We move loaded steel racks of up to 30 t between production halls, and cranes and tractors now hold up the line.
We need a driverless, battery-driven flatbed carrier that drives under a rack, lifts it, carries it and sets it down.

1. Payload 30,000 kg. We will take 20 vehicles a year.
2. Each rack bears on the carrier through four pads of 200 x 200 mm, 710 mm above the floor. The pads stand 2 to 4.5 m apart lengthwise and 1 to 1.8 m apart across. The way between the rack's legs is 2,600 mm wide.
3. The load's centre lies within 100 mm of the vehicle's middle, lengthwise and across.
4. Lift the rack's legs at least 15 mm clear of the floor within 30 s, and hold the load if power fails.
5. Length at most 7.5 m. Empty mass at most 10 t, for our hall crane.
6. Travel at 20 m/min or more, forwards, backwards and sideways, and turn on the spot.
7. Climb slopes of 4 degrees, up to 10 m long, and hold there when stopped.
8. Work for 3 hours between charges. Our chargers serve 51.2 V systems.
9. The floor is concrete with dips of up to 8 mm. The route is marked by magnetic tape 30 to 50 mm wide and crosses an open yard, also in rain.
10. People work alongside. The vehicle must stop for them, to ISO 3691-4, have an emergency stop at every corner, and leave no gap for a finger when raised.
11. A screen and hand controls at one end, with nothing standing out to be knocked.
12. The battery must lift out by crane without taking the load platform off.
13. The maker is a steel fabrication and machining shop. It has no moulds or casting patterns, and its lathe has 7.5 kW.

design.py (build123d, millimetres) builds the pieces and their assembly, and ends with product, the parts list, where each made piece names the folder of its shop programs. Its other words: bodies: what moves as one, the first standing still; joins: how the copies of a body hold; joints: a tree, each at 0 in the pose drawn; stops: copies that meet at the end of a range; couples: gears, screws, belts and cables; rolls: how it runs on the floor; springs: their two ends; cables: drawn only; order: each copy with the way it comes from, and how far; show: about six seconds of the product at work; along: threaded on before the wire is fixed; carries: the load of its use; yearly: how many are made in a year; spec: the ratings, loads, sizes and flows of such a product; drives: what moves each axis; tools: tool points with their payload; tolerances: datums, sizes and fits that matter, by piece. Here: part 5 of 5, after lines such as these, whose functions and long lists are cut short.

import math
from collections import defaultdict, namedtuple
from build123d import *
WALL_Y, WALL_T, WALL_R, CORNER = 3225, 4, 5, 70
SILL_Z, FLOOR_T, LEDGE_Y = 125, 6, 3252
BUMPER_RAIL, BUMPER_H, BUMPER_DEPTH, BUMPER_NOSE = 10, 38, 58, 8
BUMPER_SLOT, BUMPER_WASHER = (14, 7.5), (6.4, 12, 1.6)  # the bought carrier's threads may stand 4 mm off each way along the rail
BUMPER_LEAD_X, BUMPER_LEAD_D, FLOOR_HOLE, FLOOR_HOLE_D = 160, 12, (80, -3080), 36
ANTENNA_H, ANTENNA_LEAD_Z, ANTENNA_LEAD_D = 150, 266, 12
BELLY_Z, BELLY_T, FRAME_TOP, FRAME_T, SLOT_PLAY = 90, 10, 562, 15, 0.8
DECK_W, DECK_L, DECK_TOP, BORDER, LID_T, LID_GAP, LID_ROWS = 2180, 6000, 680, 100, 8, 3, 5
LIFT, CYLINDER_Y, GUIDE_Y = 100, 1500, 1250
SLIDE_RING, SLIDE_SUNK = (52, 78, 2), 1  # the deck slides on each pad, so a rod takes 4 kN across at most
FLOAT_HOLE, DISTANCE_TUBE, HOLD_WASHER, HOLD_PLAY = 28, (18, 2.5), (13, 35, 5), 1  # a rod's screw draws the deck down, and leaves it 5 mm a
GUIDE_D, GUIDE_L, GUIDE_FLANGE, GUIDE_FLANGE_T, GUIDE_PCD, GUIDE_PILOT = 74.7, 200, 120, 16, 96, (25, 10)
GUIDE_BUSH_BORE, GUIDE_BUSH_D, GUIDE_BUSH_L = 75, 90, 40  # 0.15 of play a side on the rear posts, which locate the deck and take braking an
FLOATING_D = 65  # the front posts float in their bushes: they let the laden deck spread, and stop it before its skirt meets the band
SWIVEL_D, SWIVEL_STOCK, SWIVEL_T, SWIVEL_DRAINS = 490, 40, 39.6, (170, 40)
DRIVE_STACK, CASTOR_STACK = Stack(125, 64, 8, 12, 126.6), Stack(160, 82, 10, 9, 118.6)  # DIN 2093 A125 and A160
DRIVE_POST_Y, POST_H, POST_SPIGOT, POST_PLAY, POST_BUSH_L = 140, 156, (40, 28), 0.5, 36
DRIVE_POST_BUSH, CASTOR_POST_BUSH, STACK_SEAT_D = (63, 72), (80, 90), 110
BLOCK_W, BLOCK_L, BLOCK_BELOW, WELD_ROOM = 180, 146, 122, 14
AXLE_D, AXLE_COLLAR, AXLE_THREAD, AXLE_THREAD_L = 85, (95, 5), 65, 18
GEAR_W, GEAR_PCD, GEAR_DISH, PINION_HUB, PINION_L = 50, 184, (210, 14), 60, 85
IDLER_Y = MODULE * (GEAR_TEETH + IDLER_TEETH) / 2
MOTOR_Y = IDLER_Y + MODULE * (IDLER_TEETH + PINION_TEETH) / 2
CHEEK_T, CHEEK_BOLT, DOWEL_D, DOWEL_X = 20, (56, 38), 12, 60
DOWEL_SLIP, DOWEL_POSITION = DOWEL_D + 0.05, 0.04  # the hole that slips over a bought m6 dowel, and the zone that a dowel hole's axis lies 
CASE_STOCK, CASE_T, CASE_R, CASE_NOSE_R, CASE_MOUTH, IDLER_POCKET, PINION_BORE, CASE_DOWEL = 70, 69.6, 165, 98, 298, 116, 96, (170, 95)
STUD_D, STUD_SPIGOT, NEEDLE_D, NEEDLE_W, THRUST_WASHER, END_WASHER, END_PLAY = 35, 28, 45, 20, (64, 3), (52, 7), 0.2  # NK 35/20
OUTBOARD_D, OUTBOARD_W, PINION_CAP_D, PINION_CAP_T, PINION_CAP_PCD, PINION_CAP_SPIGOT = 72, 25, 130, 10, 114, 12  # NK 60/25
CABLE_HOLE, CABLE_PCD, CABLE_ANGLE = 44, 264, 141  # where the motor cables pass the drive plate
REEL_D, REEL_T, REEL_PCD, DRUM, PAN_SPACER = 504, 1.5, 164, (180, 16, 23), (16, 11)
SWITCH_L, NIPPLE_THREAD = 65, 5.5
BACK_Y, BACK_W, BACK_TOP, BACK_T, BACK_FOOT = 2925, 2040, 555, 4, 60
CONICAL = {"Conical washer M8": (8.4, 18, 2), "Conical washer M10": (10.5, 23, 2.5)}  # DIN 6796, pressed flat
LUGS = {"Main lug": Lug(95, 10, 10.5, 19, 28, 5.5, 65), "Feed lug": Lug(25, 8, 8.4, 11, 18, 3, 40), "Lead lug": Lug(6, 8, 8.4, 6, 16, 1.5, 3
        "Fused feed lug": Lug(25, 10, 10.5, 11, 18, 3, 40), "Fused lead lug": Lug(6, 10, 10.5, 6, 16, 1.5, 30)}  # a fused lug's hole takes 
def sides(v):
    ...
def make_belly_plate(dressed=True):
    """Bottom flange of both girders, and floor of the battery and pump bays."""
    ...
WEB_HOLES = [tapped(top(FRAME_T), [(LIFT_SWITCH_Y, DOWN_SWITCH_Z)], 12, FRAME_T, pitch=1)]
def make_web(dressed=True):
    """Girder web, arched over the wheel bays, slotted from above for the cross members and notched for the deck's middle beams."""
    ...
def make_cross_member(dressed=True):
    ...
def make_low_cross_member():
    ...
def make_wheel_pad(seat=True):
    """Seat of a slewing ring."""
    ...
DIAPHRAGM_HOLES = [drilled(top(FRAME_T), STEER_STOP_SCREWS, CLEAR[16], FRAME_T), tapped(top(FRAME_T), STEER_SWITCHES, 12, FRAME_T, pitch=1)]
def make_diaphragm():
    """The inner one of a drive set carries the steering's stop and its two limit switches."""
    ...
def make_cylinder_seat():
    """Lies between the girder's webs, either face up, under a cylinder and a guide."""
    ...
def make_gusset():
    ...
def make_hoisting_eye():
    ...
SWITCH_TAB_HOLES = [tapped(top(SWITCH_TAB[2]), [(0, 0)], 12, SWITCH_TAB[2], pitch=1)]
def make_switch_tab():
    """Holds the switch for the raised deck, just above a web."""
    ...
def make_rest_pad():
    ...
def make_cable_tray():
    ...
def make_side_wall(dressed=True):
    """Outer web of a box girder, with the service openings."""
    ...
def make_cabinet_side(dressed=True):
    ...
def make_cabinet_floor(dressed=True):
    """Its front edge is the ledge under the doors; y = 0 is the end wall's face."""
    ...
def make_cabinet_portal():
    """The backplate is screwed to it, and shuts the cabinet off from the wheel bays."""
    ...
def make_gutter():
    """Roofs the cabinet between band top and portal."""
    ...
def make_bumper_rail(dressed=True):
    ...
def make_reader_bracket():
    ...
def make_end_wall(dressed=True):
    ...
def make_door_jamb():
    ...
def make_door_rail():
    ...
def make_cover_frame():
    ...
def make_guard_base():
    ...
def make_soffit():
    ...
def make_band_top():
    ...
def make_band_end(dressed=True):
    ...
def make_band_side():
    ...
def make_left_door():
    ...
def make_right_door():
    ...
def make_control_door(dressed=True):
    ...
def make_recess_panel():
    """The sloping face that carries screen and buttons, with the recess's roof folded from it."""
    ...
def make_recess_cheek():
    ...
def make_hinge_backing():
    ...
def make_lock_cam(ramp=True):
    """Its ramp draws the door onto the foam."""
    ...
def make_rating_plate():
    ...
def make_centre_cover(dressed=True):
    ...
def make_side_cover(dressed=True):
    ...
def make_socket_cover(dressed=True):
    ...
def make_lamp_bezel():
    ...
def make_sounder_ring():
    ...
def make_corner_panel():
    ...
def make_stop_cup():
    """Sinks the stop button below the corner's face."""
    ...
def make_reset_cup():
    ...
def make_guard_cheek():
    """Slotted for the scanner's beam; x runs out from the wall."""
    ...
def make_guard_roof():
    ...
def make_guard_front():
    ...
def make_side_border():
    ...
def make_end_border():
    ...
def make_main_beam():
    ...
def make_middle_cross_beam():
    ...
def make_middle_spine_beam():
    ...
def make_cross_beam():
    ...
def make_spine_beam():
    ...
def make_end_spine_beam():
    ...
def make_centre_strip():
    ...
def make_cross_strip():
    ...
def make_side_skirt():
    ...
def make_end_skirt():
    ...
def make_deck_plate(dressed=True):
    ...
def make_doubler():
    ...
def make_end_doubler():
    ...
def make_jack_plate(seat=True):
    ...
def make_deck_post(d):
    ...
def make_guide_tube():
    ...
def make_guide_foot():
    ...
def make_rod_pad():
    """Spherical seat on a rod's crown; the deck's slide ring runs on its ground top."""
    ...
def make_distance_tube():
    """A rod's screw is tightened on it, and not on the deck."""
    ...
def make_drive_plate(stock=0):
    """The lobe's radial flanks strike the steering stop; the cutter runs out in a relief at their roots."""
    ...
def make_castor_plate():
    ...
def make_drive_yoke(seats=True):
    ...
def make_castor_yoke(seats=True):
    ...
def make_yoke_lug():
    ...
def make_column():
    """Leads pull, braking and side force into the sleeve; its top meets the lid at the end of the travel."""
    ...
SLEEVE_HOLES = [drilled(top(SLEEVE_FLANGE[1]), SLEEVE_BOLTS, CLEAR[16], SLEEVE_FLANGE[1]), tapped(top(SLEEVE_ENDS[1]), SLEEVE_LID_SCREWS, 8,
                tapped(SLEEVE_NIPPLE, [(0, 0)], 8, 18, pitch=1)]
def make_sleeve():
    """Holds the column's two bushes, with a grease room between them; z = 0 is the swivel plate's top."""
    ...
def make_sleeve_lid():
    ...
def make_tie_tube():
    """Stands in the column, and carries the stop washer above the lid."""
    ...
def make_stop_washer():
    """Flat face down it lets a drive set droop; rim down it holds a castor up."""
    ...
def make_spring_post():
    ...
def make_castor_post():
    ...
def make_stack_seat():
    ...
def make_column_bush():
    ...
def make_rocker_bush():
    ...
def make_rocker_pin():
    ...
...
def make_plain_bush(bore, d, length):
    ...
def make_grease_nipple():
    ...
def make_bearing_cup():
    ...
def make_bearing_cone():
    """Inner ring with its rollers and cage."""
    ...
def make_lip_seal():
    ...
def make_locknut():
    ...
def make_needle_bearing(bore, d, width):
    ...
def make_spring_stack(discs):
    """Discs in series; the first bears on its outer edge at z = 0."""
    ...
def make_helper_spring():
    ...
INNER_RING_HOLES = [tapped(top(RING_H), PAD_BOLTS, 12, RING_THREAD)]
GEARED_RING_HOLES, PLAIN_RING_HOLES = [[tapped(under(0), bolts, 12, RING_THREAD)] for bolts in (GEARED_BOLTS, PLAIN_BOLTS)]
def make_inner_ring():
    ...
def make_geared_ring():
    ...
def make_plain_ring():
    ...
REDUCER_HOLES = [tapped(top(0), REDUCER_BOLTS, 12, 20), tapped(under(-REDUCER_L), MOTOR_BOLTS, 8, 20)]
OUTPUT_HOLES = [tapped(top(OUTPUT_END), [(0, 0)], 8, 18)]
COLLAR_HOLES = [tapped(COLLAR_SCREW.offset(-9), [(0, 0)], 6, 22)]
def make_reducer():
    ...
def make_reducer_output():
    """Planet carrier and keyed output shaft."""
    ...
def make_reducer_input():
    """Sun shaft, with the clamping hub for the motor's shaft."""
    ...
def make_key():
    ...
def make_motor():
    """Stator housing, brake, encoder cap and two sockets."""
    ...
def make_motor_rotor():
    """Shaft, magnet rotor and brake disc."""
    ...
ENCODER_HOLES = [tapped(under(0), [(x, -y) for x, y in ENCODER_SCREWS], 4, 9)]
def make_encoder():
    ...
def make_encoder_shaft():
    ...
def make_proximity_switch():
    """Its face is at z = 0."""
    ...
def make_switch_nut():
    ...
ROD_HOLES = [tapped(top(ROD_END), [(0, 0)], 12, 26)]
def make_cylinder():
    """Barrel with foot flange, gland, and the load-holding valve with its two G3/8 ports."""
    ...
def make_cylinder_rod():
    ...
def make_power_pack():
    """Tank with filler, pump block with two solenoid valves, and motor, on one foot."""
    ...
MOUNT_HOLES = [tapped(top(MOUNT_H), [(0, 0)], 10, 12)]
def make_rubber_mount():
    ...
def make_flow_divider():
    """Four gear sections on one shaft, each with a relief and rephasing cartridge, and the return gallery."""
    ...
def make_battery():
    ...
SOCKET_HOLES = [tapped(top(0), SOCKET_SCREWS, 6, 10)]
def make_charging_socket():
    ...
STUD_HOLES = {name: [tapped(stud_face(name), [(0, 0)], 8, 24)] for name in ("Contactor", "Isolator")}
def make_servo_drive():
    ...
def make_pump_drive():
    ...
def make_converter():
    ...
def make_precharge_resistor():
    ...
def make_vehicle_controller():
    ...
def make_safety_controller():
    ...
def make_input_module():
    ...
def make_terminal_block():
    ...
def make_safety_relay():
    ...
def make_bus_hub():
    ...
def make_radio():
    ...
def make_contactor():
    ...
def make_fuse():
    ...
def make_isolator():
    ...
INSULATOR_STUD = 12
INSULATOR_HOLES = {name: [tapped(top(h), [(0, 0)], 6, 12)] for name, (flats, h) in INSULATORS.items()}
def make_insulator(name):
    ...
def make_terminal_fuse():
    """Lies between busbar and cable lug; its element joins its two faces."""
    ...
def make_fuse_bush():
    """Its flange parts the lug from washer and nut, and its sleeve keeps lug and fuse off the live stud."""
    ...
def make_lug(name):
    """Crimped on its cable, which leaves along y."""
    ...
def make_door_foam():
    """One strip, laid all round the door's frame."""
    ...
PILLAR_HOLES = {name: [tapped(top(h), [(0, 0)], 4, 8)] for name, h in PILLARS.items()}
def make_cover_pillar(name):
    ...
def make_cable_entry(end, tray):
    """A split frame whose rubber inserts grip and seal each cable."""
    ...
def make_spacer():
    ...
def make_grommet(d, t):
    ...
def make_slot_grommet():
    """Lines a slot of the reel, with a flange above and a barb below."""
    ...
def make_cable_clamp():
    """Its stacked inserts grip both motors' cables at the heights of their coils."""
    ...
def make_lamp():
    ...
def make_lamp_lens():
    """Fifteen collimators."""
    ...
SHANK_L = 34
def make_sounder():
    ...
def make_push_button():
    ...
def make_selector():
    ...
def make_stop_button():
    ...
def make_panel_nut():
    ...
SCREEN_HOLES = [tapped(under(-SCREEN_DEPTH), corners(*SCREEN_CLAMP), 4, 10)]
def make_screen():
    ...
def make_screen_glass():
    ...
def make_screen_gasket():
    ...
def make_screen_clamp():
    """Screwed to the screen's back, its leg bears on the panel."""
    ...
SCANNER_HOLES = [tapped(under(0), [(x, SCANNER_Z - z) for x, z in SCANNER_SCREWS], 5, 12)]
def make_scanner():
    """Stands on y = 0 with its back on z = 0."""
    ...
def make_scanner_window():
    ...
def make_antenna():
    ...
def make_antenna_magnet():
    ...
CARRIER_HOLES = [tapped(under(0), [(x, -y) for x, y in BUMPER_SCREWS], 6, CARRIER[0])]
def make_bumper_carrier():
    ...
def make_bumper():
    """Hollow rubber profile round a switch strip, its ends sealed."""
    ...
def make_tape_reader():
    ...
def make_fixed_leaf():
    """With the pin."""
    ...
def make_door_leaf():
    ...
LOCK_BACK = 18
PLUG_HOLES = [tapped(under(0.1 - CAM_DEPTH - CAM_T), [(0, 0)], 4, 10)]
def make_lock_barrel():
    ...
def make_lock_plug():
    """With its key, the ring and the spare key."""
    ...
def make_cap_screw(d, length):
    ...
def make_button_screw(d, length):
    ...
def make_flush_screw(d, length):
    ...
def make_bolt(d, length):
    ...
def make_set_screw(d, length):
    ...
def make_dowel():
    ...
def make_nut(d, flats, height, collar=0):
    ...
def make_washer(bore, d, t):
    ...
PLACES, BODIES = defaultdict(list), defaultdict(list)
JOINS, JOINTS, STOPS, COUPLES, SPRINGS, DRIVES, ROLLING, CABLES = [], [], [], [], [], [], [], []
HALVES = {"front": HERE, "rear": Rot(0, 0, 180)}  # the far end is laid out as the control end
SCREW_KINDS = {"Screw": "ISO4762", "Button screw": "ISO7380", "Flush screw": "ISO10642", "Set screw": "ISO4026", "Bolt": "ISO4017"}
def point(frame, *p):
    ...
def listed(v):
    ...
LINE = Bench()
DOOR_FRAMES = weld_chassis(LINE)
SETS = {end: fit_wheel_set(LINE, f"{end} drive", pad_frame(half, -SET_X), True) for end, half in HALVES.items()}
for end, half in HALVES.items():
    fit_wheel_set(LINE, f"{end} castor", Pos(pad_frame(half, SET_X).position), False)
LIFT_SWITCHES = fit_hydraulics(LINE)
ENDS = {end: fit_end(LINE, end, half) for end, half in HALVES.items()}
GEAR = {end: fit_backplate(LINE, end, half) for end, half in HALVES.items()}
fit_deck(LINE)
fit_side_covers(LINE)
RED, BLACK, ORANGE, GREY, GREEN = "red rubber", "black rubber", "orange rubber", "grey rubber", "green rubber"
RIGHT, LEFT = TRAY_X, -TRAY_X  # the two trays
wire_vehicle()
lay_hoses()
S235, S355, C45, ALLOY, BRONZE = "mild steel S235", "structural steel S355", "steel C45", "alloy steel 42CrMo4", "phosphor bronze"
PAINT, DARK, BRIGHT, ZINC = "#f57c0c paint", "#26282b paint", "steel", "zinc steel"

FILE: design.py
MADE = {
    (S355, PAINT): ["Belly plate", "Web", "Cross member", "Low cross member", "Wheel pad", "Diaphragm", "Cylinder seat", "Gusset", "Hoisting eye", "Side wall", "Cabinet side", "Side border", "End border",
                    "Main beam", "Cross beam", "Middle cross beam", "Spine beam", "Middle spine beam", "End spine beam", "Deck plate", "Doubler", "End doubler", "Jack plate"],
    (S235, PAINT): ["Rest pad", "Switch tab", "Cabinet portal", "Gutter", "Hinge backing", "Cable tray", "Cabinet floor", "Bumper rail", "Reader bracket", "End wall", "Door jamb", "Door rail", "Cover frame",
                    "Guard base", "Soffit", "Band top", "Band end", "Band side", "Left door", "Right door", "Control door", "Recess panel", "Recess cheek", "Centre cover", "Side cover", "Socket cover",
                    "Lamp bezel", "Sounder ring", "Corner panel", "Stop cup", "Reset cup", "Guard roof", "Guard cheek", "Guard front", "Centre strip", "Cross strip", "Side skirt", "End skirt"],
    (S355, DARK): ["Guide tube", "Guide foot", "Drive plate", "Castor plate", "Drive yoke", "Castor yoke", "Yoke lug", "Sleeve", "Sleeve lid", "Steering stop", "Axle block", "Gear cheek", "Gear case"],
    (C45, DARK): ["Hub", "Hub cap", "Pinion cap"],
    (S235, DARK): ["Coil fence", "Fence foot"],
    (S355, ZINC): ["Lock cam", "Tie tube", "Distance tube"],
    (S235, ZINC): ["Keeper", "Cable drum"],
    (C45, ZINC): ["Stop washer", "Gear washer"],
    (C45, "chrome"): ["Rod pad"],
    ("wear steel 450 HB", BRIGHT): ["Stack seat"],
    (ALLOY, "chrome"): ["Deck post", "Floating post", "Column", "Spring post", "Castor post"],
    (ALLOY, BRIGHT): ["Axle", "Castor axle", "Rocker pin"],
    ("case-hardening steel 16MnCr5", BRIGHT): ["Idler stud", "Wheel gear", "Idler gear", "Pinion"],
    (BRONZE, "bronze"): ["Column bush", "Rocker bush", "Thrust washer"],
    ("PC", "clear"): ["Busbar cover"],
    ("galvanised steel DX51D", ZINC): ["Control plate", "Power plate", *REEL_SLOTS],
    ("aluminium 6061-T6", "aluminium"): ["Encoder well"],
    ("aluminium 5052-H32", "black paint"): ["Rating plate"],
    ("acetal (POM)", "white plastic"): ["Encoder pinion"],
    ("copper", "copper"): ["Busbar"],
    ("FR4", "green plastic"): ["Output board"],
}
# What is sold as one unit: its parts, each with finish, material and grams.
BOUGHT = {
    "press-on polyurethane tyre 400/240-280, 93 Shore A, 6.8 t": {"Tyre": ("#9a6b4a plastic", "polyurethane on a steel band", 28000)},
    "heavy-duty wheel 400 x 120, polyurethane on ductile iron, sealed ball bearings of 70 bore, 3.4 t": {"Castor wheel": ("#9a6b4a plastic", "polyurethane on ductile iron", 38000),
                                                                                                       "Castor wheel sleeve": (BRIGHT, "steel", 2900)},
    "V-ring seal VL-300, NBR": {"V-ring": (BLACK, "rubber NBR", 50)},
    "wiper ring 100 x 110 x 7, NBR": {"Wiper": (BLACK, "rubber NBR", 25)},
    "grease nipple DIN 71412 A M8 x 1": {"Grease nipple": (ZINC, "steel", 5)},
    "oil-impregnated sintered bronze bush 63 x 72 x 36": {"Post bush": ("bronze", "sintered bronze", 230)},
    "oil-impregnated sintered bronze bush 80 x 90 x 36": {"Castor post bush": ("bronze", "sintered bronze", 320)},
    "self-lubricating bronze bush 75 x 90 x 40 with graphite plugs": {"Guide bush": ("bronze", "bronze", 580)},

    "PTFE-lined steel thrust washer 52 x 78 x 2": {"Slide ring": ("#6b6e70 plastic", "steel", 40)},
    "thick washer DIN 6340 13 x 35 x 5": {"Hold washer": (ZINC, "steel", 32)},
    "taper roller bearing 32014 X": {"Bearing cup": (BRIGHT, "steel", 270), "Bearing cone": (BRIGHT, "steel", 570)},
    "radial shaft seal 85 x 120 x 12 NBR": {"Lip seal": (BLACK, "rubber NBR", 110)},
    "self-locking bearing nut M65 x 2": {"Locknut": (ZINC, "steel", 240)},
    "needle roller bearing NK 35/20": {"Needle bearing": (BRIGHT, "steel", 70)},
    "needle roller bearing NK 60/25": {"Outboard bearing": (BRIGHT, "steel", 185)},
    "disc spring stack, 12 x DIN 2093 A125 in series, free length 127.2, 3670 N/mm": {"Spring stack": ("blackened steel", "spring steel", 6700)},
    "disc spring stack, 9 x DIN 2093 A160 in series, free length 121.5, 5850 N/mm": {"Castor stack": ("blackened steel", "spring steel", 10200)},
    "die spring ISO 10243, 63 x 203, extra heavy, free length 203, 337 N/mm": {"Helper spring": ("#e3c21b paint", "spring steel", 2000)},
    "four-point ball slewing bearing 414 with outer gear m5 z99, sealed": {"Geared ring": (BRIGHT, "steel", 17000), "Geared ring inner": (BRIGHT, "steel", 14000)},
    "four-point ball slewing bearing 414, sealed": {"Plain ring": (BRIGHT, "steel", 15000), "Plain ring inner": (BRIGHT, "steel", 14000)},
    "planetary reducer 142 frame, 20:1, 800 N m": {"Reducer": ("#d8321e paint", "steel", 11000), "Reducer output": (BRIGHT, "steel", 5600), "Reducer input": (BRIGHT, "steel", 900)},
    "servo motor 48 V 3 kW 1500 rpm 19 N m, IP54, with 32 N m spring brake and encoder": {"Motor": (DARK, "aluminium", 13500), "Motor rotor": (BRIGHT, "steel", 5000)},
    "parallel key DIN 6885 A 12 x 8 x 80": {"Key": (BRIGHT, "steel", 58)},
    "multi-turn absolute encoder 58 mm, CANopen, 24 V": {"Encoder": ("aluminium", "aluminium", 260), "Encoder shaft": (BRIGHT, "stainless steel", 50)},
    "inductive proximity switch M12 x 1, 8 mm range, 24 V": {"Proximity switch": ("chrome", "brass", 30)},
    "inductive proximity switch M12 x 1, flush, 4 mm range, 24 V": {"Deck switch": ("chrome", "brass", 30)},
    "thin nut M12 x 1": {"Switch nut": ("chrome", "brass", 4)},
    "double-acting hydraulic cylinder 100/70 x 100, 16 MPa, with load-holding valve": {"Cylinder": (DARK, "steel", 19500), "Cylinder rod": ("chrome", "steel", 8800)},
    "hydraulic power pack 48 V 3 kW, 10 L/min, 14 MPa relief (4 MPa to lower), lowering flow control, 20 L tank with oil, 24 V valves": {"Power pack": ("#d9dcdf paint", "steel", 62000)},
    "anti-vibration mount 40 x 30, M10": {"Rubber mount": (BLACK, "steel-capped elastomer", 90)},
    "gear flow divider, 4 x 2.5 L/min, with a 15 MPa relief and rephasing valve in each section, and return gallery": {"Flow divider": ("aluminium", "aluminium", 15000)},
    "LiFePO4 battery 51.2 V 400 Ah in a steel case, with 500 A fuse, protection (BMS), thermistors and a switched charge port": {"Battery": ("#2f7d4a paint", "steel", 230000)},
    "charging socket 48 V 160 A": {"Charging socket": ("#2459b3 plastic", "PC", 450)},
    "servo drive 48 V 75 A, 150 A peak, CANopen, with 24 V logic supply, brake output, braking resistor and safe torque off": {"Servo drive": (DARK, "aluminium", 2400)},
    "pump motor controller 48 V 120 A, with 24 V logic supply and enable input": {"Pump drive": ("aluminium", "aluminium", 1700)},
    "DC/DC converter 48 V to 24 V 20 A, with fused outputs": {"Converter": ("aluminium", "aluminium", 1100)},
    "precharge resistor 10 ohm 100 W": {"Precharge resistor": ("brass", "aluminium", 250)},
    "vehicle controller 24 V 15 W, CAN and Ethernet": {"Vehicle controller": ("#3b4a5c paint", "aluminium", 1500)},
    "safety controller 24 V 5 W, PL d": {"Safety controller": ("#f2c400 plastic", "PC", 650)},
    "safe input/output module 24 V, 16 ports": {"Input module": ("#8d949b plastic", "PC", 520)},
    "safety relay 24 V, three two-channel contacts of 6 A": {"Safety relay": ("#f2c400 plastic", "PC", 380)},
    "CAN hub 24 V 1 W, five ports": {"Bus hub": ("#8d949b plastic", "PC", 220)},
    "terminal block 24 V 30 A, fused ways": {"Terminal block": ("#b9bdc1 plastic", "PA6", 320)},
    "wireless client 24 V 4 W": {"Radio": (DARK, "aluminium", 380)},
    "DC contactor 48 V 400 A, coil 24 V": {"Contactor": ("black plastic", "PBT-GF30", 650)},
    "fuse 400 A 80 V in its holder": {"Fuse": ("white plastic", "PBT-GF30", 240)},
    "terminal fuse 125 A 58 V": {"Terminal fuse": ("white plastic", "ceramic", 18)},
    "terminal fuse 20 A 58 V": {"Lead fuse": ("#d9b21e plastic", "ceramic", 18)},
    "insulating shoulder bush for M8, glass epoxy": {"Fuse bush": ("#c9c58a plastic", "FR4", 2)},
    **{f"tubular cable lug {lug.mm2} mm2, M{lug.stud}": {name: ("copper", "copper", round(0.55 * lug.mm2))} for name, lug in LUGS.items()},
    "conical spring washer DIN 6796 8.4 x 18 x 2": {"Conical washer M8": (ZINC, "spring steel", 3)},
    "conical spring washer DIN 6796 10.5 x 23 x 2.5": {"Conical washer M10": (ZINC, "spring steel", 6)},
    "insulating pillar 80, M4": {"Cover pillar": ("white plastic", "PA6", 5)},
    "insulating pillar 120, M4": {"Tall pillar": ("white plastic", "PA6", 8)},
    "steel spacer 16 x 8.4 x 11": {"Pan spacer": (ZINC, "steel", 13)},
    "battery isolator switch 48 V 400 A": {"Isolator": ("#c0281e plastic", "PA6-GF30", 560)},
    "busbar insulator 30, M6": {"Insulator": ("#a3261c plastic", "bakelite", 35)},
    "busbar insulator 80, M6": {"Tall insulator": ("#a3261c plastic", "bakelite", 130)},
    "spacer 6 x 3.2 x 10": {"Spacer": ("white plastic", "PA6", 0.2)},
    "self-adhesive strip 15 x 4.5 of soft EPDM foam, 15 kPa at a third": {"Door foam": ("black foam", "foam", 16)},
    **{f"split cable entry frame IP54, with the inserts for the {end} {side} tray": {f"{end.title()} {side} entry": ("black plastic", "PA6", 150)} for end in HALVES for side in ("left", "right")},
    "cable bush for a 44 hole": {"Plate grommet": (BLACK, "rubber EPDM", 20)},
    "grommet strip for 1.5 sheet, closed to a ring": {"Slot grommet": (BLACK, "rubber EPDM", 4)},
    "stacking cable clamp, with the inserts for two cables of 20 and two of 7": {"Cable clamp": ("black plastic", "PA6", 130)},
    "grommet for a 36 hole": {"Floor grommet": (BLACK, "rubber EPDM", 5)},
    "grommet for a 12 hole": {"Wall grommet": (BLACK, "rubber EPDM", 1)},
    "LED work lamp 24 V 15 W, flush": {"Lamp": ("black paint", "aluminium", 420), "Lamp lens": ("#d5dee8 plastic", "PC", 25)},
    "panel sounder 24 V 1 W": {"Sounder": ("black plastic", "PC", 50)},
    "metal push button 22 mm, 24 V": {"Push button": ("stainless steel", "stainless steel", 35)},
    "selector switch 22 mm, 24 V": {"Selector": ("black plastic", "PA6", 35)},
    "emergency stop button 22 mm, two channels, 24 V": {"Stop button": ("#b3140f plastic", "PA6", 55)},
    "panel nut M22 x 1": {"Panel nut": ("chrome", "brass", 7)},
    "touchscreen 7 inch, 24 V 4 W": {"Screen": ("#46545a plastic", "PC", 420), "Screen gasket": (BLACK, "silicone", 8), "Screen glass": ("#161c24 plastic", "glass", 100)},
    "panel clamp for the touchscreen": {"Screen clamp": (ZINC, "steel", 25)},
    "safety laser scanner 24 V 4 W, 270 degrees": {"Scanner": ("black plastic", "aluminium", 300), "Scanner window": ("#12262b plastic", "PC", 90)},
    "whip antenna with a magnet foot": {"Antenna": ("black plastic", "ABS", 60), "Antenna magnet": ("blackened steel", "ferrite magnet", 45)},
    "safety edge 2200 mm with switch strip and 8k2 resistor": {"Bumper carrier": ("aluminium", "aluminium", 1200), "Bumper": (BLACK, "rubber EPDM", 4200)},
    "magnetic tape reader 24 V 1 W, CAN": {"Tape reader": ("#4b514f paint", "aluminium", 380)},
    "butt hinge 50 x 50": {"Fixed leaf": ("#b9b9a5 paint", "zinc", 55), "Door leaf": ("#b9b9a5 paint", "zinc", 42)},
    "quarter-turn key lock 22 mm with detent": {"Lock barrel": ("chrome", "zinc", 45), "Lock plug": ("chrome", "brass", 55)},
}
STANDARD = {"Dowel": "ISO2338 12x40", "Lock nut M6": "ISO7040 M6", "Washer M16": "ISO7089 M16", "Nut M8": "ISO4032 M8", "Nut M10": "ISO4032 M10", "Washer M4": "ISO7089 M4",
            "Washer M6": "ISO7089 M6"}


def inside_threads(patterns):
    return [{"male": False, "d": p.d, "pitch": p.pitch, "from": listed(point(p.face.location, *spot, 0)), "to": listed(point(p.face.location, *spot, -p.depth))}
            for p in patterns if p.pitch for spot in p.spots]


def thread(male, d, pitch, z0, z1):
    return [{"male": male, "d": d, "pitch": pitch, "from": [0, 0, z0], "to": [0, 0, z1]}]


THREADS = {
    **{name: inside_threads(patterns) for name, patterns in {
        "Web": WEB_HOLES, "Switch tab": SWITCH_TAB_HOLES, "Diaphragm": DIAPHRAGM_HOLES, "Reducer input": COLLAR_HOLES, "Sleeve": SLEEVE_HOLES, "Idler stud": IDLER_STUD_HOLES,
        "Axle block": BLOCK_HOLES + BLOCK_NIPPLE_HOLES, "Geared ring": GEARED_RING_HOLES, "Plain ring": PLAIN_RING_HOLES, **STUD_HOLES,
        "Geared ring inner": INNER_RING_HOLES, "Plain ring inner": INNER_RING_HOLES, "Reducer": REDUCER_HOLES, "Reducer output": OUTPUT_HOLES, "Encoder": ENCODER_HOLES,
        "Cylinder rod": ROD_HOLES, "Charging socket": SOCKET_HOLES, "Screen": SCREEN_HOLES, "Scanner": SCANNER_HOLES, "Bumper carrier": CARRIER_HOLES, "Lock plug": PLUG_HOLES}.items()},
    **{name: thread(True, 22, 1, 0, 8 - SHANK_L) for name in ("Sounder", "Push button", "Selector", "Stop button")},
    "Lock barrel": thread(True, 22, 1, 0, -LOCK_BACK), "Panel nut": thread(False, 22, 1, 0, 4),
    **{name: thread(True, 12, 1, 0, SWITCH_L - 12) for name in ("Proximity switch", "Deck switch")}, "Switch nut": thread(False, 12, 1, 0, 4), "Locknut": thread(False, AXLE_THREAD, 2, 0, 14),
    "Rubber mount": thread(True, 10, 1.5, 0, -BELLY_T) + inside_threads(MOUNT_HOLES), "Grease nipple": thread(True, 8, 1, 0, -NIPPLE_THREAD),
    **{name: thread(True, 6, 1, 0, -INSULATOR_STUD) + inside_threads(holes) for name, holes in INSULATOR_HOLES.items()},
    **{name: thread(True, 4, 0.7, 0, -BACK_T - 2) + inside_threads(holes) for name, holes in PILLAR_HOLES.items()},
}
PIECES = {name: {"folder": name.lower().replace(" ", "_"), "material": material, "finish": finish} for (material, finish), names in MADE.items() for name in names}
PIECES |= {name: {"bought": unit, "finish": finish, "material": material, "grams": grams} for unit, parts in BOUGHT.items() for name, (finish, material, grams) in parts.items()}
PIECES |= {name: {"bought": size} for name, size in STANDARD.items()}
PIECES |= {name: {"bought": f"{SCREW_KINDS[kind]} {size}"} for name in PLACES for kind, _, size in [name.rpartition(" ")] if kind in SCREW_KINDS}
PIECES["Flush screw M8x16"]["finish"] = "blackened steel"
for name in ("Flush screw M5x16", "Button screw M3x4", "Button screw M5x10", "Button screw M5x12"):  # hinges, rating plates, guards and lamps
    PIECES[name]["finish"] = ZINC
for name, threads in THREADS.items():
    PIECES[name]["threads"] = threads


def dowel_holes(spots, z, d):
    return [{"at": [x, y, z], "d": d, "size": "H7", "position": DOWEL_POSITION, "ra": 0.8} for x, y in spots]


# Each pair of dowel holes is bored in one set-up. A dowel is pressed into one piece, and the next piece slips over it.
TOLERANCES = {
    "Axle block": {"features": [hole for z in sides((BLOCK_W - CHEEK_T) / 2) for hole in dowel_holes(DOWELS, z, DOWEL_D)]},
    "Gear cheek": {"datums": [[IDLER_Y / 2, 0, CHEEK_T], [MOTOR_Y, 0, CHEEK_T / 2], [IDLER_Y, 0, CHEEK_T / 2]],
                   "features": dowel_holes(DOWELS, CHEEK_T / 2, DOWEL_SLIP) + dowel_holes(CASE_DOWELS, CHEEK_T / 2, DOWEL_D)},
    "Gear case": {"datums": [[IDLER_Y, CASE_DOWEL[1], 0], [MOTOR_Y, 0, CASE_T / 2], [IDLER_Y, 0, (POCKET_DEPTH + CASE_T) / 2]],
                  "features": dowel_holes(CASE_DOWELS, CHEEK_T / 2, DOWEL_SLIP)},
}


def placed(name, piece):
    return [place * piece for place in PLACES[name]]


if __name__ == "__main__":
    assembly = Compound(children=[
        *placed("Belly plate", make_belly_plate()),  # Belly plate
        *placed("Web", make_web()),  # Web
        *placed("Cross member", make_cross_member()),  # Cross member
        *placed("Low cross member", make_low_cross_member()),  # Low cross member
        *placed("Cylinder seat", make_cylinder_seat()),  # Cylinder seat
        *placed("Gusset", make_gusset()),  # Gusset
        *placed("Wheel pad", make_wheel_pad()),  # Wheel pad
        *placed("Diaphragm", make_diaphragm()),  # Diaphragm
        *placed("Hoisting eye", make_hoisting_eye()),  # Hoisting eye
        *placed("Rest pad", make_rest_pad()),  # Rest pad
        *placed("Switch tab", make_switch_tab()),  # Switch tab
        *placed("Cable tray", make_cable_tray()),  # Cable tray
        *placed("Side wall", make_side_wall()),  # Side wall
        *placed("Cabinet side", make_cabinet_side()),  # Cabinet side
        *placed("Cabinet floor", make_cabinet_floor()),  # Cabinet floor
        *placed("Cabinet portal", make_cabinet_portal()),  # Cabinet portal
        *placed("Gutter", make_gutter()),  # Gutter
        *placed("Bumper rail", make_bumper_rail()),  # Bumper rail
        *placed("Reader bracket", make_reader_bracket()),  # Reader bracket
        *placed("End wall", make_end_wall()),  # End wall
        *placed("Door jamb", make_door_jamb()),  # Door jamb
        *placed("Door rail", make_door_rail()),  # Door rail
        *placed("Cover frame", make_cover_frame()),  # Cover frame
        *placed("Guard base", make_guard_base()),  # Guard base
        *placed("Hinge backing", make_hinge_backing()),  # Hinge backing
        *placed("Soffit", make_soffit()),  # Soffit
        *placed("Band end", make_band_end()),  # Band end
        *placed("Band top", make_band_top()),  # Band top
        *placed("Band side", make_band_side()),  # Band side
        *placed("Drive yoke", make_drive_yoke()),  # Drive yoke
        *placed("Yoke lug", make_yoke_lug()),  # Yoke lug
        *placed("Column", make_column()),  # Column
        *placed("Spring post", make_spring_post()),  # Spring post
        *placed("Axle block", make_axle_block()),  # Axle block
        *placed("Axle", make_axle()),  # Axle
        *placed("Rocker bush", make_rocker_bush()),  # Rocker bush
        *placed("Grease nipple", make_grease_nipple()),  # Grease nipple
        *placed("Rocker pin", make_rocker_pin()),  # Rocker pin
        *placed("Keeper", make_keeper()),  # Keeper
        *placed("Dowel", make_dowel()),  # Dowel
        *placed("Gear cheek", make_gear_cheek()),  # Gear cheek
        *placed("Idler stud", make_idler_stud()),  # Idler stud
        *placed("Reducer", make_reducer()),  # Reducer
        *placed("Reducer output", make_reducer_output()),  # Reducer output
        *placed("Reducer input", make_reducer_input()),  # Reducer input
        *placed("Motor", make_motor()),  # Motor
        *placed("Motor rotor", make_motor_rotor()),  # Motor rotor
        *placed("Key", make_key()),  # Key
        *placed("Pinion", make_pinion()),  # Pinion
        *placed("Gear washer", make_gear_washer()),  # Gear washer
        *placed("Idler gear", make_idler_gear()),  # Idler gear
        *placed("Needle bearing", make_needle_bearing(STUD_D, NEEDLE_D, NEEDLE_W)),  # Needle bearing
        *placed("Thrust washer", make_thrust_washer()),  # Thrust washer
        *placed("Gear case", make_gear_case()),  # Gear case
        *placed("Pinion cap", make_pinion_cap()),  # Pinion cap
        *placed("Outboard bearing", make_needle_bearing(PINION_HUB, OUTBOARD_D, OUTBOARD_W)),  # Outboard bearing
        *placed("Spring stack", make_spring_stack(DRIVE_STACK)),  # Spring stack
        *placed("Sleeve", make_sleeve()),  # Sleeve
        *placed("Column bush", make_column_bush()),  # Column bush
        *placed("Wiper", make_wiper()),  # Wiper
        *placed("Drive plate", make_drive_plate()),  # Drive plate
        *placed("Post bush", make_plain_bush(*DRIVE_POST_BUSH, POST_BUSH_L)),  # Post bush
        *placed("Plate grommet", make_grommet(CABLE_HOLE, SWIVEL_T)),  # Plate grommet
        *placed("Steering stop", make_steering_stop()),  # Steering stop
        *placed("Geared ring", make_geared_ring()),  # Geared ring
        *placed("Geared ring inner", make_inner_ring()),  # Geared ring inner
        *placed("Tie tube", make_tie_tube()),  # Tie tube
        *placed("Helper spring", make_helper_spring()),  # Helper spring
        *placed("Sleeve lid", make_sleeve_lid()),  # Sleeve lid
        *placed("Cable drum", make_cable_drum()),  # Cable drum
        *placed("Stop washer", make_stop_washer()),  # Stop washer
        *placed("Hub", make_hub()),  # Hub
        *placed("Tyre", make_tyre()),  # Tyre
        *placed("Bearing cup", make_bearing_cup()),  # Bearing cup
        *placed("Bearing cone", make_bearing_cone()),  # Bearing cone
        *placed("Lip seal", make_lip_seal()),  # Lip seal
        *placed("V-ring", make_v_ring()),  # V-ring
        *placed("Wheel gear", make_wheel_gear()),  # Wheel gear
        *placed("Locknut", make_locknut()),  # Locknut
        *placed("Hub cap", make_hub_cap()),  # Hub cap
        *placed("Encoder well", make_encoder_well()),  # Encoder well
        *placed("Encoder", make_encoder()),  # Encoder
        *placed("Encoder shaft", make_encoder_shaft()),  # Encoder shaft
        *placed("Encoder pinion", make_encoder_pinion()),  # Encoder pinion
        *placed("Pan spacer", make_washer(8.4, *PAN_SPACER)),  # Pan spacer
        *placed("Reel floor", make_reel_floor()),  # Reel floor
        *placed("Reel shelf", make_reel_shelf()),  # Reel shelf
        *placed("Reel top", make_reel_top()),  # Reel top
        *placed("Slot grommet", make_slot_grommet()),  # Slot grommet
        *placed("Coil fence", make_coil_fence()),  # Coil fence
        *placed("Fence foot", make_fence_foot()),  # Fence foot
        *placed("Cable clamp", make_cable_clamp()),  # Cable clamp
        *placed("Proximity switch", make_proximity_switch()),  # Proximity switch
        *placed("Switch nut", make_switch_nut()),  # Switch nut
        *placed("Castor yoke", make_castor_yoke()),  # Castor yoke
        *placed("Castor post", make_castor_post()),  # Castor post
        *placed("Castor axle", make_castor_axle()),  # Castor axle
        *placed("Stack seat", make_stack_seat()),  # Stack seat
        *placed("Castor stack", make_spring_stack(CASTOR_STACK)),  # Castor stack
        *placed("Castor plate", make_castor_plate()),  # Castor plate
        *placed("Castor post bush", make_plain_bush(*CASTOR_POST_BUSH, POST_BUSH_L)),  # Castor post bush
        *placed("Plain ring", make_plain_ring()),  # Plain ring
        *placed("Plain ring inner", make_inner_ring()),  # Plain ring inner
        *placed("Castor wheel", make_castor_wheel()),  # Castor wheel
        *placed("Castor wheel sleeve", make_castor_wheel_sleeve()),  # Castor wheel sleeve
        *placed("Cylinder", make_cylinder()),  # Cylinder
        *placed("Cylinder rod", make_cylinder_rod()),  # Cylinder rod
        *placed("Guide tube", make_guide_tube()),  # Guide tube
        *placed("Guide foot", make_guide_foot()),  # Guide foot
        *placed("Guide bush", make_plain_bush(GUIDE_BUSH_BORE, GUIDE_BUSH_D, GUIDE_BUSH_L)),  # Guide bush
        *placed("Washer M16", make_washer(17, 30, 3)),  # Washer M16
        *placed("Rod pad", make_rod_pad()),  # Rod pad
        *placed("Rubber mount", make_rubber_mount()),  # Rubber mount
        *placed("Power pack", make_power_pack()),  # Power pack
        *placed("Flow divider", make_flow_divider()),  # Flow divider
        *placed("Deck switch", make_proximity_switch()),  # Deck switch
        *placed("Wall grommet", make_grommet(ANTENNA_LEAD_D, WALL_T)),  # Wall grommet
        *placed("Floor grommet", make_grommet(FLOOR_HOLE_D, FLOOR_T)),  # Floor grommet
        *placed("Scanner", make_scanner()),  # Scanner
        *placed("Scanner window", make_scanner_window()),  # Scanner window
        *placed("Guard roof", make_guard_roof()),  # Guard roof
        *placed("Guard cheek", make_guard_cheek()),  # Guard cheek
        *placed("Guard front", make_guard_front()),  # Guard front
        *placed("Corner panel", make_corner_panel()),  # Corner panel
        *placed("Stop cup", make_stop_cup()),  # Stop cup
        *placed("Reset cup", make_reset_cup()),  # Reset cup
        *placed("Stop button", make_stop_button()),  # Stop button
        *placed("Panel nut", make_panel_nut()),  # Panel nut
        *placed("Push button", make_push_button()),  # Push button
        *placed("Lamp", make_lamp()),  # Lamp
        *placed("Lamp lens", make_lamp_lens()),  # Lamp lens
        *placed("Lamp bezel", make_lamp_bezel()),  # Lamp bezel
        *placed("Antenna", make_antenna()),  # Antenna
        *placed("Antenna magnet", make_antenna_magnet()),  # Antenna magnet
        *placed("Sounder ring", make_sounder_ring()),  # Sounder ring
        *placed("Sounder", make_sounder()),  # Sounder
        *placed("Left door", make_left_door()),  # Left door
        *placed("Lock barrel", make_lock_barrel()),  # Lock barrel
        *placed("Lock plug", make_lock_plug()),  # Lock plug
        *placed("Door foam", make_door_foam()),  # Door foam
        *placed("Fixed leaf", make_fixed_leaf()),  # Fixed leaf
        *placed("Door leaf", make_door_leaf()),  # Door leaf
        *placed("Lock cam", make_lock_cam()),  # Lock cam
        *placed("Washer M4", make_washer(4.3, 9, 0.8)),  # Washer M4
        *placed("Control door", make_control_door()),  # Control door
        *placed("Recess panel", make_recess_panel()),  # Recess panel
        *placed("Recess cheek", make_recess_cheek()),  # Recess cheek
        *placed("Screen", make_screen()),  # Screen
        *placed("Screen gasket", make_screen_gasket()),  # Screen gasket
        *placed("Screen glass", make_screen_glass()),  # Screen glass
        *placed("Screen clamp", make_screen_clamp()),  # Screen clamp
        *placed("Selector", make_selector()),  # Selector
        *placed("Rating plate", make_rating_plate()),  # Rating plate
        *placed("Centre cover", make_centre_cover()),  # Centre cover
        *placed("Bumper carrier", make_bumper_carrier()),  # Bumper carrier
        *placed("Bumper", make_bumper()),  # Bumper
        *placed("Washer M6", make_washer(*BUMPER_WASHER)),  # Washer M6
        *placed("Tape reader", make_tape_reader()),  # Tape reader
        *placed("Right door", make_right_door()),  # Right door
        *placed("Control plate", make_control_plate()),  # Control plate
        *placed("Front left entry", make_cable_entry("front", LEFT)),  # Front left entry
        *placed("Front right entry", make_cable_entry("front", RIGHT)),  # Front right entry
        *placed("Rear left entry", make_cable_entry("rear", LEFT)),  # Rear left entry
        *placed("Rear right entry", make_cable_entry("rear", RIGHT)),  # Rear right entry
        *placed("Servo drive", make_servo_drive()),  # Servo drive
        *placed("Safety relay", make_safety_relay()),  # Safety relay
        *placed("Bus hub", make_bus_hub()),  # Bus hub
        *placed("Radio", make_radio()),  # Radio
        *placed("Terminal block", make_terminal_block()),  # Terminal block
        *placed("Input module", make_input_module()),  # Input module
        *placed("Vehicle controller", make_vehicle_controller()),  # Vehicle controller
        *placed("Safety controller", make_safety_controller()),  # Safety controller
        *placed("Spacer", make_spacer()),  # Spacer
        *placed("Output board", make_output_board()),  # Output board
        *placed("Power plate", make_power_plate()),  # Power plate
        *placed("Pump drive", make_pump_drive()),  # Pump drive
        *placed("Contactor", make_contactor()),  # Contactor
        *placed("Precharge resistor", make_precharge_resistor()),  # Precharge resistor
        *placed("Isolator", make_isolator()),  # Isolator
        *placed("Fuse", make_fuse()),  # Fuse
        *placed("Converter", make_converter()),  # Converter
        *placed("Insulator", make_insulator("Insulator")),  # Insulator
        *placed("Tall insulator", make_insulator("Tall insulator")),  # Tall insulator
        *placed("Lock nut M6", make_nut(6, 10, 5.2, 1.8)),  # Lock nut M6
        *placed("Busbar", make_busbar()),  # Busbar
        *placed("Terminal fuse", make_terminal_fuse()),  # Terminal fuse
        *placed("Lead fuse", make_terminal_fuse()),  # Lead fuse
        *placed("Fuse bush", make_fuse_bush()),  # Fuse bush
        *placed("Main lug", make_lug("Main lug")),  # Main lug
        *placed("Feed lug", make_lug("Feed lug")),  # Feed lug
        *placed("Lead lug", make_lug("Lead lug")),  # Lead lug
        *placed("Fused feed lug", make_lug("Fused feed lug")),  # Fused feed lug
        *placed("Fused lead lug", make_lug("Fused lead lug")),  # Fused lead lug
        *placed("Conical washer M8", make_washer(*CONICAL["Conical washer M8"])),  # Conical washer M8
        *placed("Conical washer M10", make_washer(*CONICAL["Conical washer M10"])),  # Conical washer M10
        *placed("Nut M8", make_nut(8, 13, 6.8)),  # Nut M8
        *placed("Nut M10", make_nut(10, 16, 8.4)),  # Nut M10
        *placed("Cover pillar", make_cover_pillar("Cover pillar")),  # Cover pillar
        *placed("Tall pillar", make_cover_pillar("Tall pillar")),  # Tall pillar
        *placed("Busbar cover", make_busbar_cover()),  # Busbar cover
        *placed("Side cover", make_side_cover()),  # Side cover
        *placed("Socket cover", make_socket_cover()),  # Socket cover
        *placed("Charging socket", make_charging_socket()),  # Charging socket
        *placed("Main beam", make_main_beam()),  # Main beam
        *placed("Cross beam", make_cross_beam()),  # Cross beam
        *placed("Middle cross beam", make_middle_cross_beam()),  # Middle cross beam
        *placed("End spine beam", make_end_spine_beam()),  # End spine beam
        *placed("Spine beam", make_spine_beam()),  # Spine beam
        *placed("Middle spine beam", make_middle_spine_beam()),  # Middle spine beam
        *placed("Side border", make_side_border()),  # Side border
        *placed("End border", make_end_border()),  # End border
        *placed("Side skirt", make_side_skirt()),  # Side skirt
        *placed("End skirt", make_end_skirt()),  # End skirt
        *placed("Centre strip", make_centre_strip()),  # Centre strip
        *placed("Cross strip", make_cross_strip()),  # Cross strip

        *placed("Jack plate", make_jack_plate()),  # Jack plate
        *placed("Slide ring", make_washer(*SLIDE_RING)),  # Slide ring
        *placed("Deck post", make_deck_post(GUIDE_D)),  # Deck post
        *placed("Floating post", make_deck_post(FLOATING_D)),  # Floating post
        *placed("Distance tube", make_distance_tube()),  # Distance tube
        *placed("Hold washer", make_washer(*HOLD_WASHER)),  # Hold washer
        *placed("Battery", make_battery()),  # Battery
        *placed("Deck plate", make_deck_plate()),  # Deck plate
        *placed("Doubler", make_doubler()),  # Doubler
        *placed("End doubler", make_end_doubler()),  # End doubler
        *placed("Bolt M8x25", make_bolt(8, 25)),  # Bolt M8x25
        *placed("Bolt M8x40", make_bolt(8, 40)),  # Bolt M8x40
        *placed("Bolt M10x30", make_bolt(10, 30)),  # Bolt M10x30
        *placed("Button screw M3x4", make_button_screw(3, 4)),  # Button screw M3x4
        *placed("Button screw M4x6", make_button_screw(4, 6)),  # Button screw M4x6
        *placed("Button screw M4x8", make_button_screw(4, 8)),  # Button screw M4x8
        *placed("Button screw M5x10", make_button_screw(5, 10)),  # Button screw M5x10
        *placed("Button screw M5x12", make_button_screw(5, 12)),  # Button screw M5x12
        *placed("Button screw M6x12", make_button_screw(6, 12)),  # Button screw M6x12
        *placed("Button screw M6x16", make_button_screw(6, 16)),  # Button screw M6x16
        *placed("Button screw M8x80", make_button_screw(8, 80)),  # Button screw M8x80
        *placed("Flush screw M5x16", make_flush_screw(5, 16)),  # Flush screw M5x16
        *placed("Flush screw M6x35", make_flush_screw(6, 35)),  # Flush screw M6x35
        *placed("Flush screw M8x16", make_flush_screw(8, 16)),  # Flush screw M8x16
        *placed("Flush screw M8x20", make_flush_screw(8, 20)),  # Flush screw M8x20
        *placed("Flush screw M8x35", make_flush_screw(8, 35)),  # Flush screw M8x35
        *placed("Screw M3x16", make_cap_screw(3, 16)),  # Screw M3x16
        *placed("Screw M4x8", make_cap_screw(4, 8)),  # Screw M4x8
        *placed("Screw M4x12", make_cap_screw(4, 12)),  # Screw M4x12
        *placed("Screw M4x16", make_cap_screw(4, 16)),  # Screw M4x16
        *placed("Screw M5x10", make_cap_screw(5, 10)),  # Screw M5x10
        *placed("Screw M5x25", make_cap_screw(5, 25)),  # Screw M5x25
        *placed("Screw M6x10", make_cap_screw(6, 10)),  # Screw M6x10
        *placed("Screw M6x16", make_cap_screw(6, 16)),  # Screw M6x16
        *placed("Screw M6x20", make_cap_screw(6, 20)),  # Screw M6x20
        *placed("Screw M6x70", make_cap_screw(6, 70)),  # Screw M6x70
        *placed("Screw M8x20", make_cap_screw(8, 20)),  # Screw M8x20
        *placed("Screw M8x25", make_cap_screw(8, 25)),  # Screw M8x25
        *placed("Screw M8x30", make_cap_screw(8, 30)),  # Screw M8x30
        *placed("Screw M10x16", make_cap_screw(10, 16)),  # Screw M10x16
        *placed("Screw M10x20", make_cap_screw(10, 20)),  # Screw M10x20
        *placed("Screw M12x35", make_cap_screw(12, 35)),  # Screw M12x35
        *placed("Screw M12x40", make_cap_screw(12, 40)),  # Screw M12x40
        *placed("Screw M12x50", make_cap_screw(12, 50)),  # Screw M12x50
        *placed("Screw M12x55", make_cap_screw(12, 55)),  # Screw M12x55
        *placed("Screw M12x60", make_cap_screw(12, 60)),  # Screw M12x60
        *placed("Screw M12x80", make_cap_screw(12, 80)),  # Screw M12x80
        *placed("Screw M12x110", make_cap_screw(12, 110)),  # Screw M12x110
        *placed("Screw M16x35", make_cap_screw(16, 35)),  # Screw M16x35
        *placed("Screw M16x50", make_cap_screw(16, 50)),  # Screw M16x50
        *placed("Screw M16x220", make_cap_screw(16, 220)),  # Screw M16x220
        *placed("Set screw M5x10", make_set_screw(5, 10)),  # Set screw M5x10
    ])

product = {
    "name": "Heavy-load flatbed AGV, 30 t",
    "yearly": 20,
    "pieces": PIECES,
    "bodies": dict(BODIES),
    "joins": JOINS,
    "joints": JOINTS,
    "stops": STOPS,
    "couples": COUPLES,
    "springs": SPRINGS,
    "drives": DRIVES,
    "tools": [{"on": "Centre strip-1", "at": [0, 0, DECK_TOP], "payload_kg": 30000}],
    "rolls": {"along": [0, -1, 0], "wheels": ROLLING},
    "cables": CABLES,
    "order": LINE.steps,
    "tolerances": TOLERANCES,
    "carries": [{"on": [f"Deck plate-{k + 1}" for k in range(2 * LID_ROWS)], "newtons": 294000}],
    "show": [{"move": {"roll": 1200}, "seconds": 1.5}, {"move": {"lift": LIFT}, "seconds": 1}, {"move": {"roll": 0, **{f"{end} castor swivel": 180 for end in HALVES}}, "seconds": 1.5},
             {"move": {"lift": 0}, "seconds": 1}, {"move": {f"{end} drive swivel": 90 for end in HALVES}, "seconds": 1.2}],
    "spec": {"size": [None, 2 * (LEDGE_Y + BUMPER_DEPTH), DECK_TOP], "grams": 9400000, "volts": 51.2, "run_hours": 3},
}
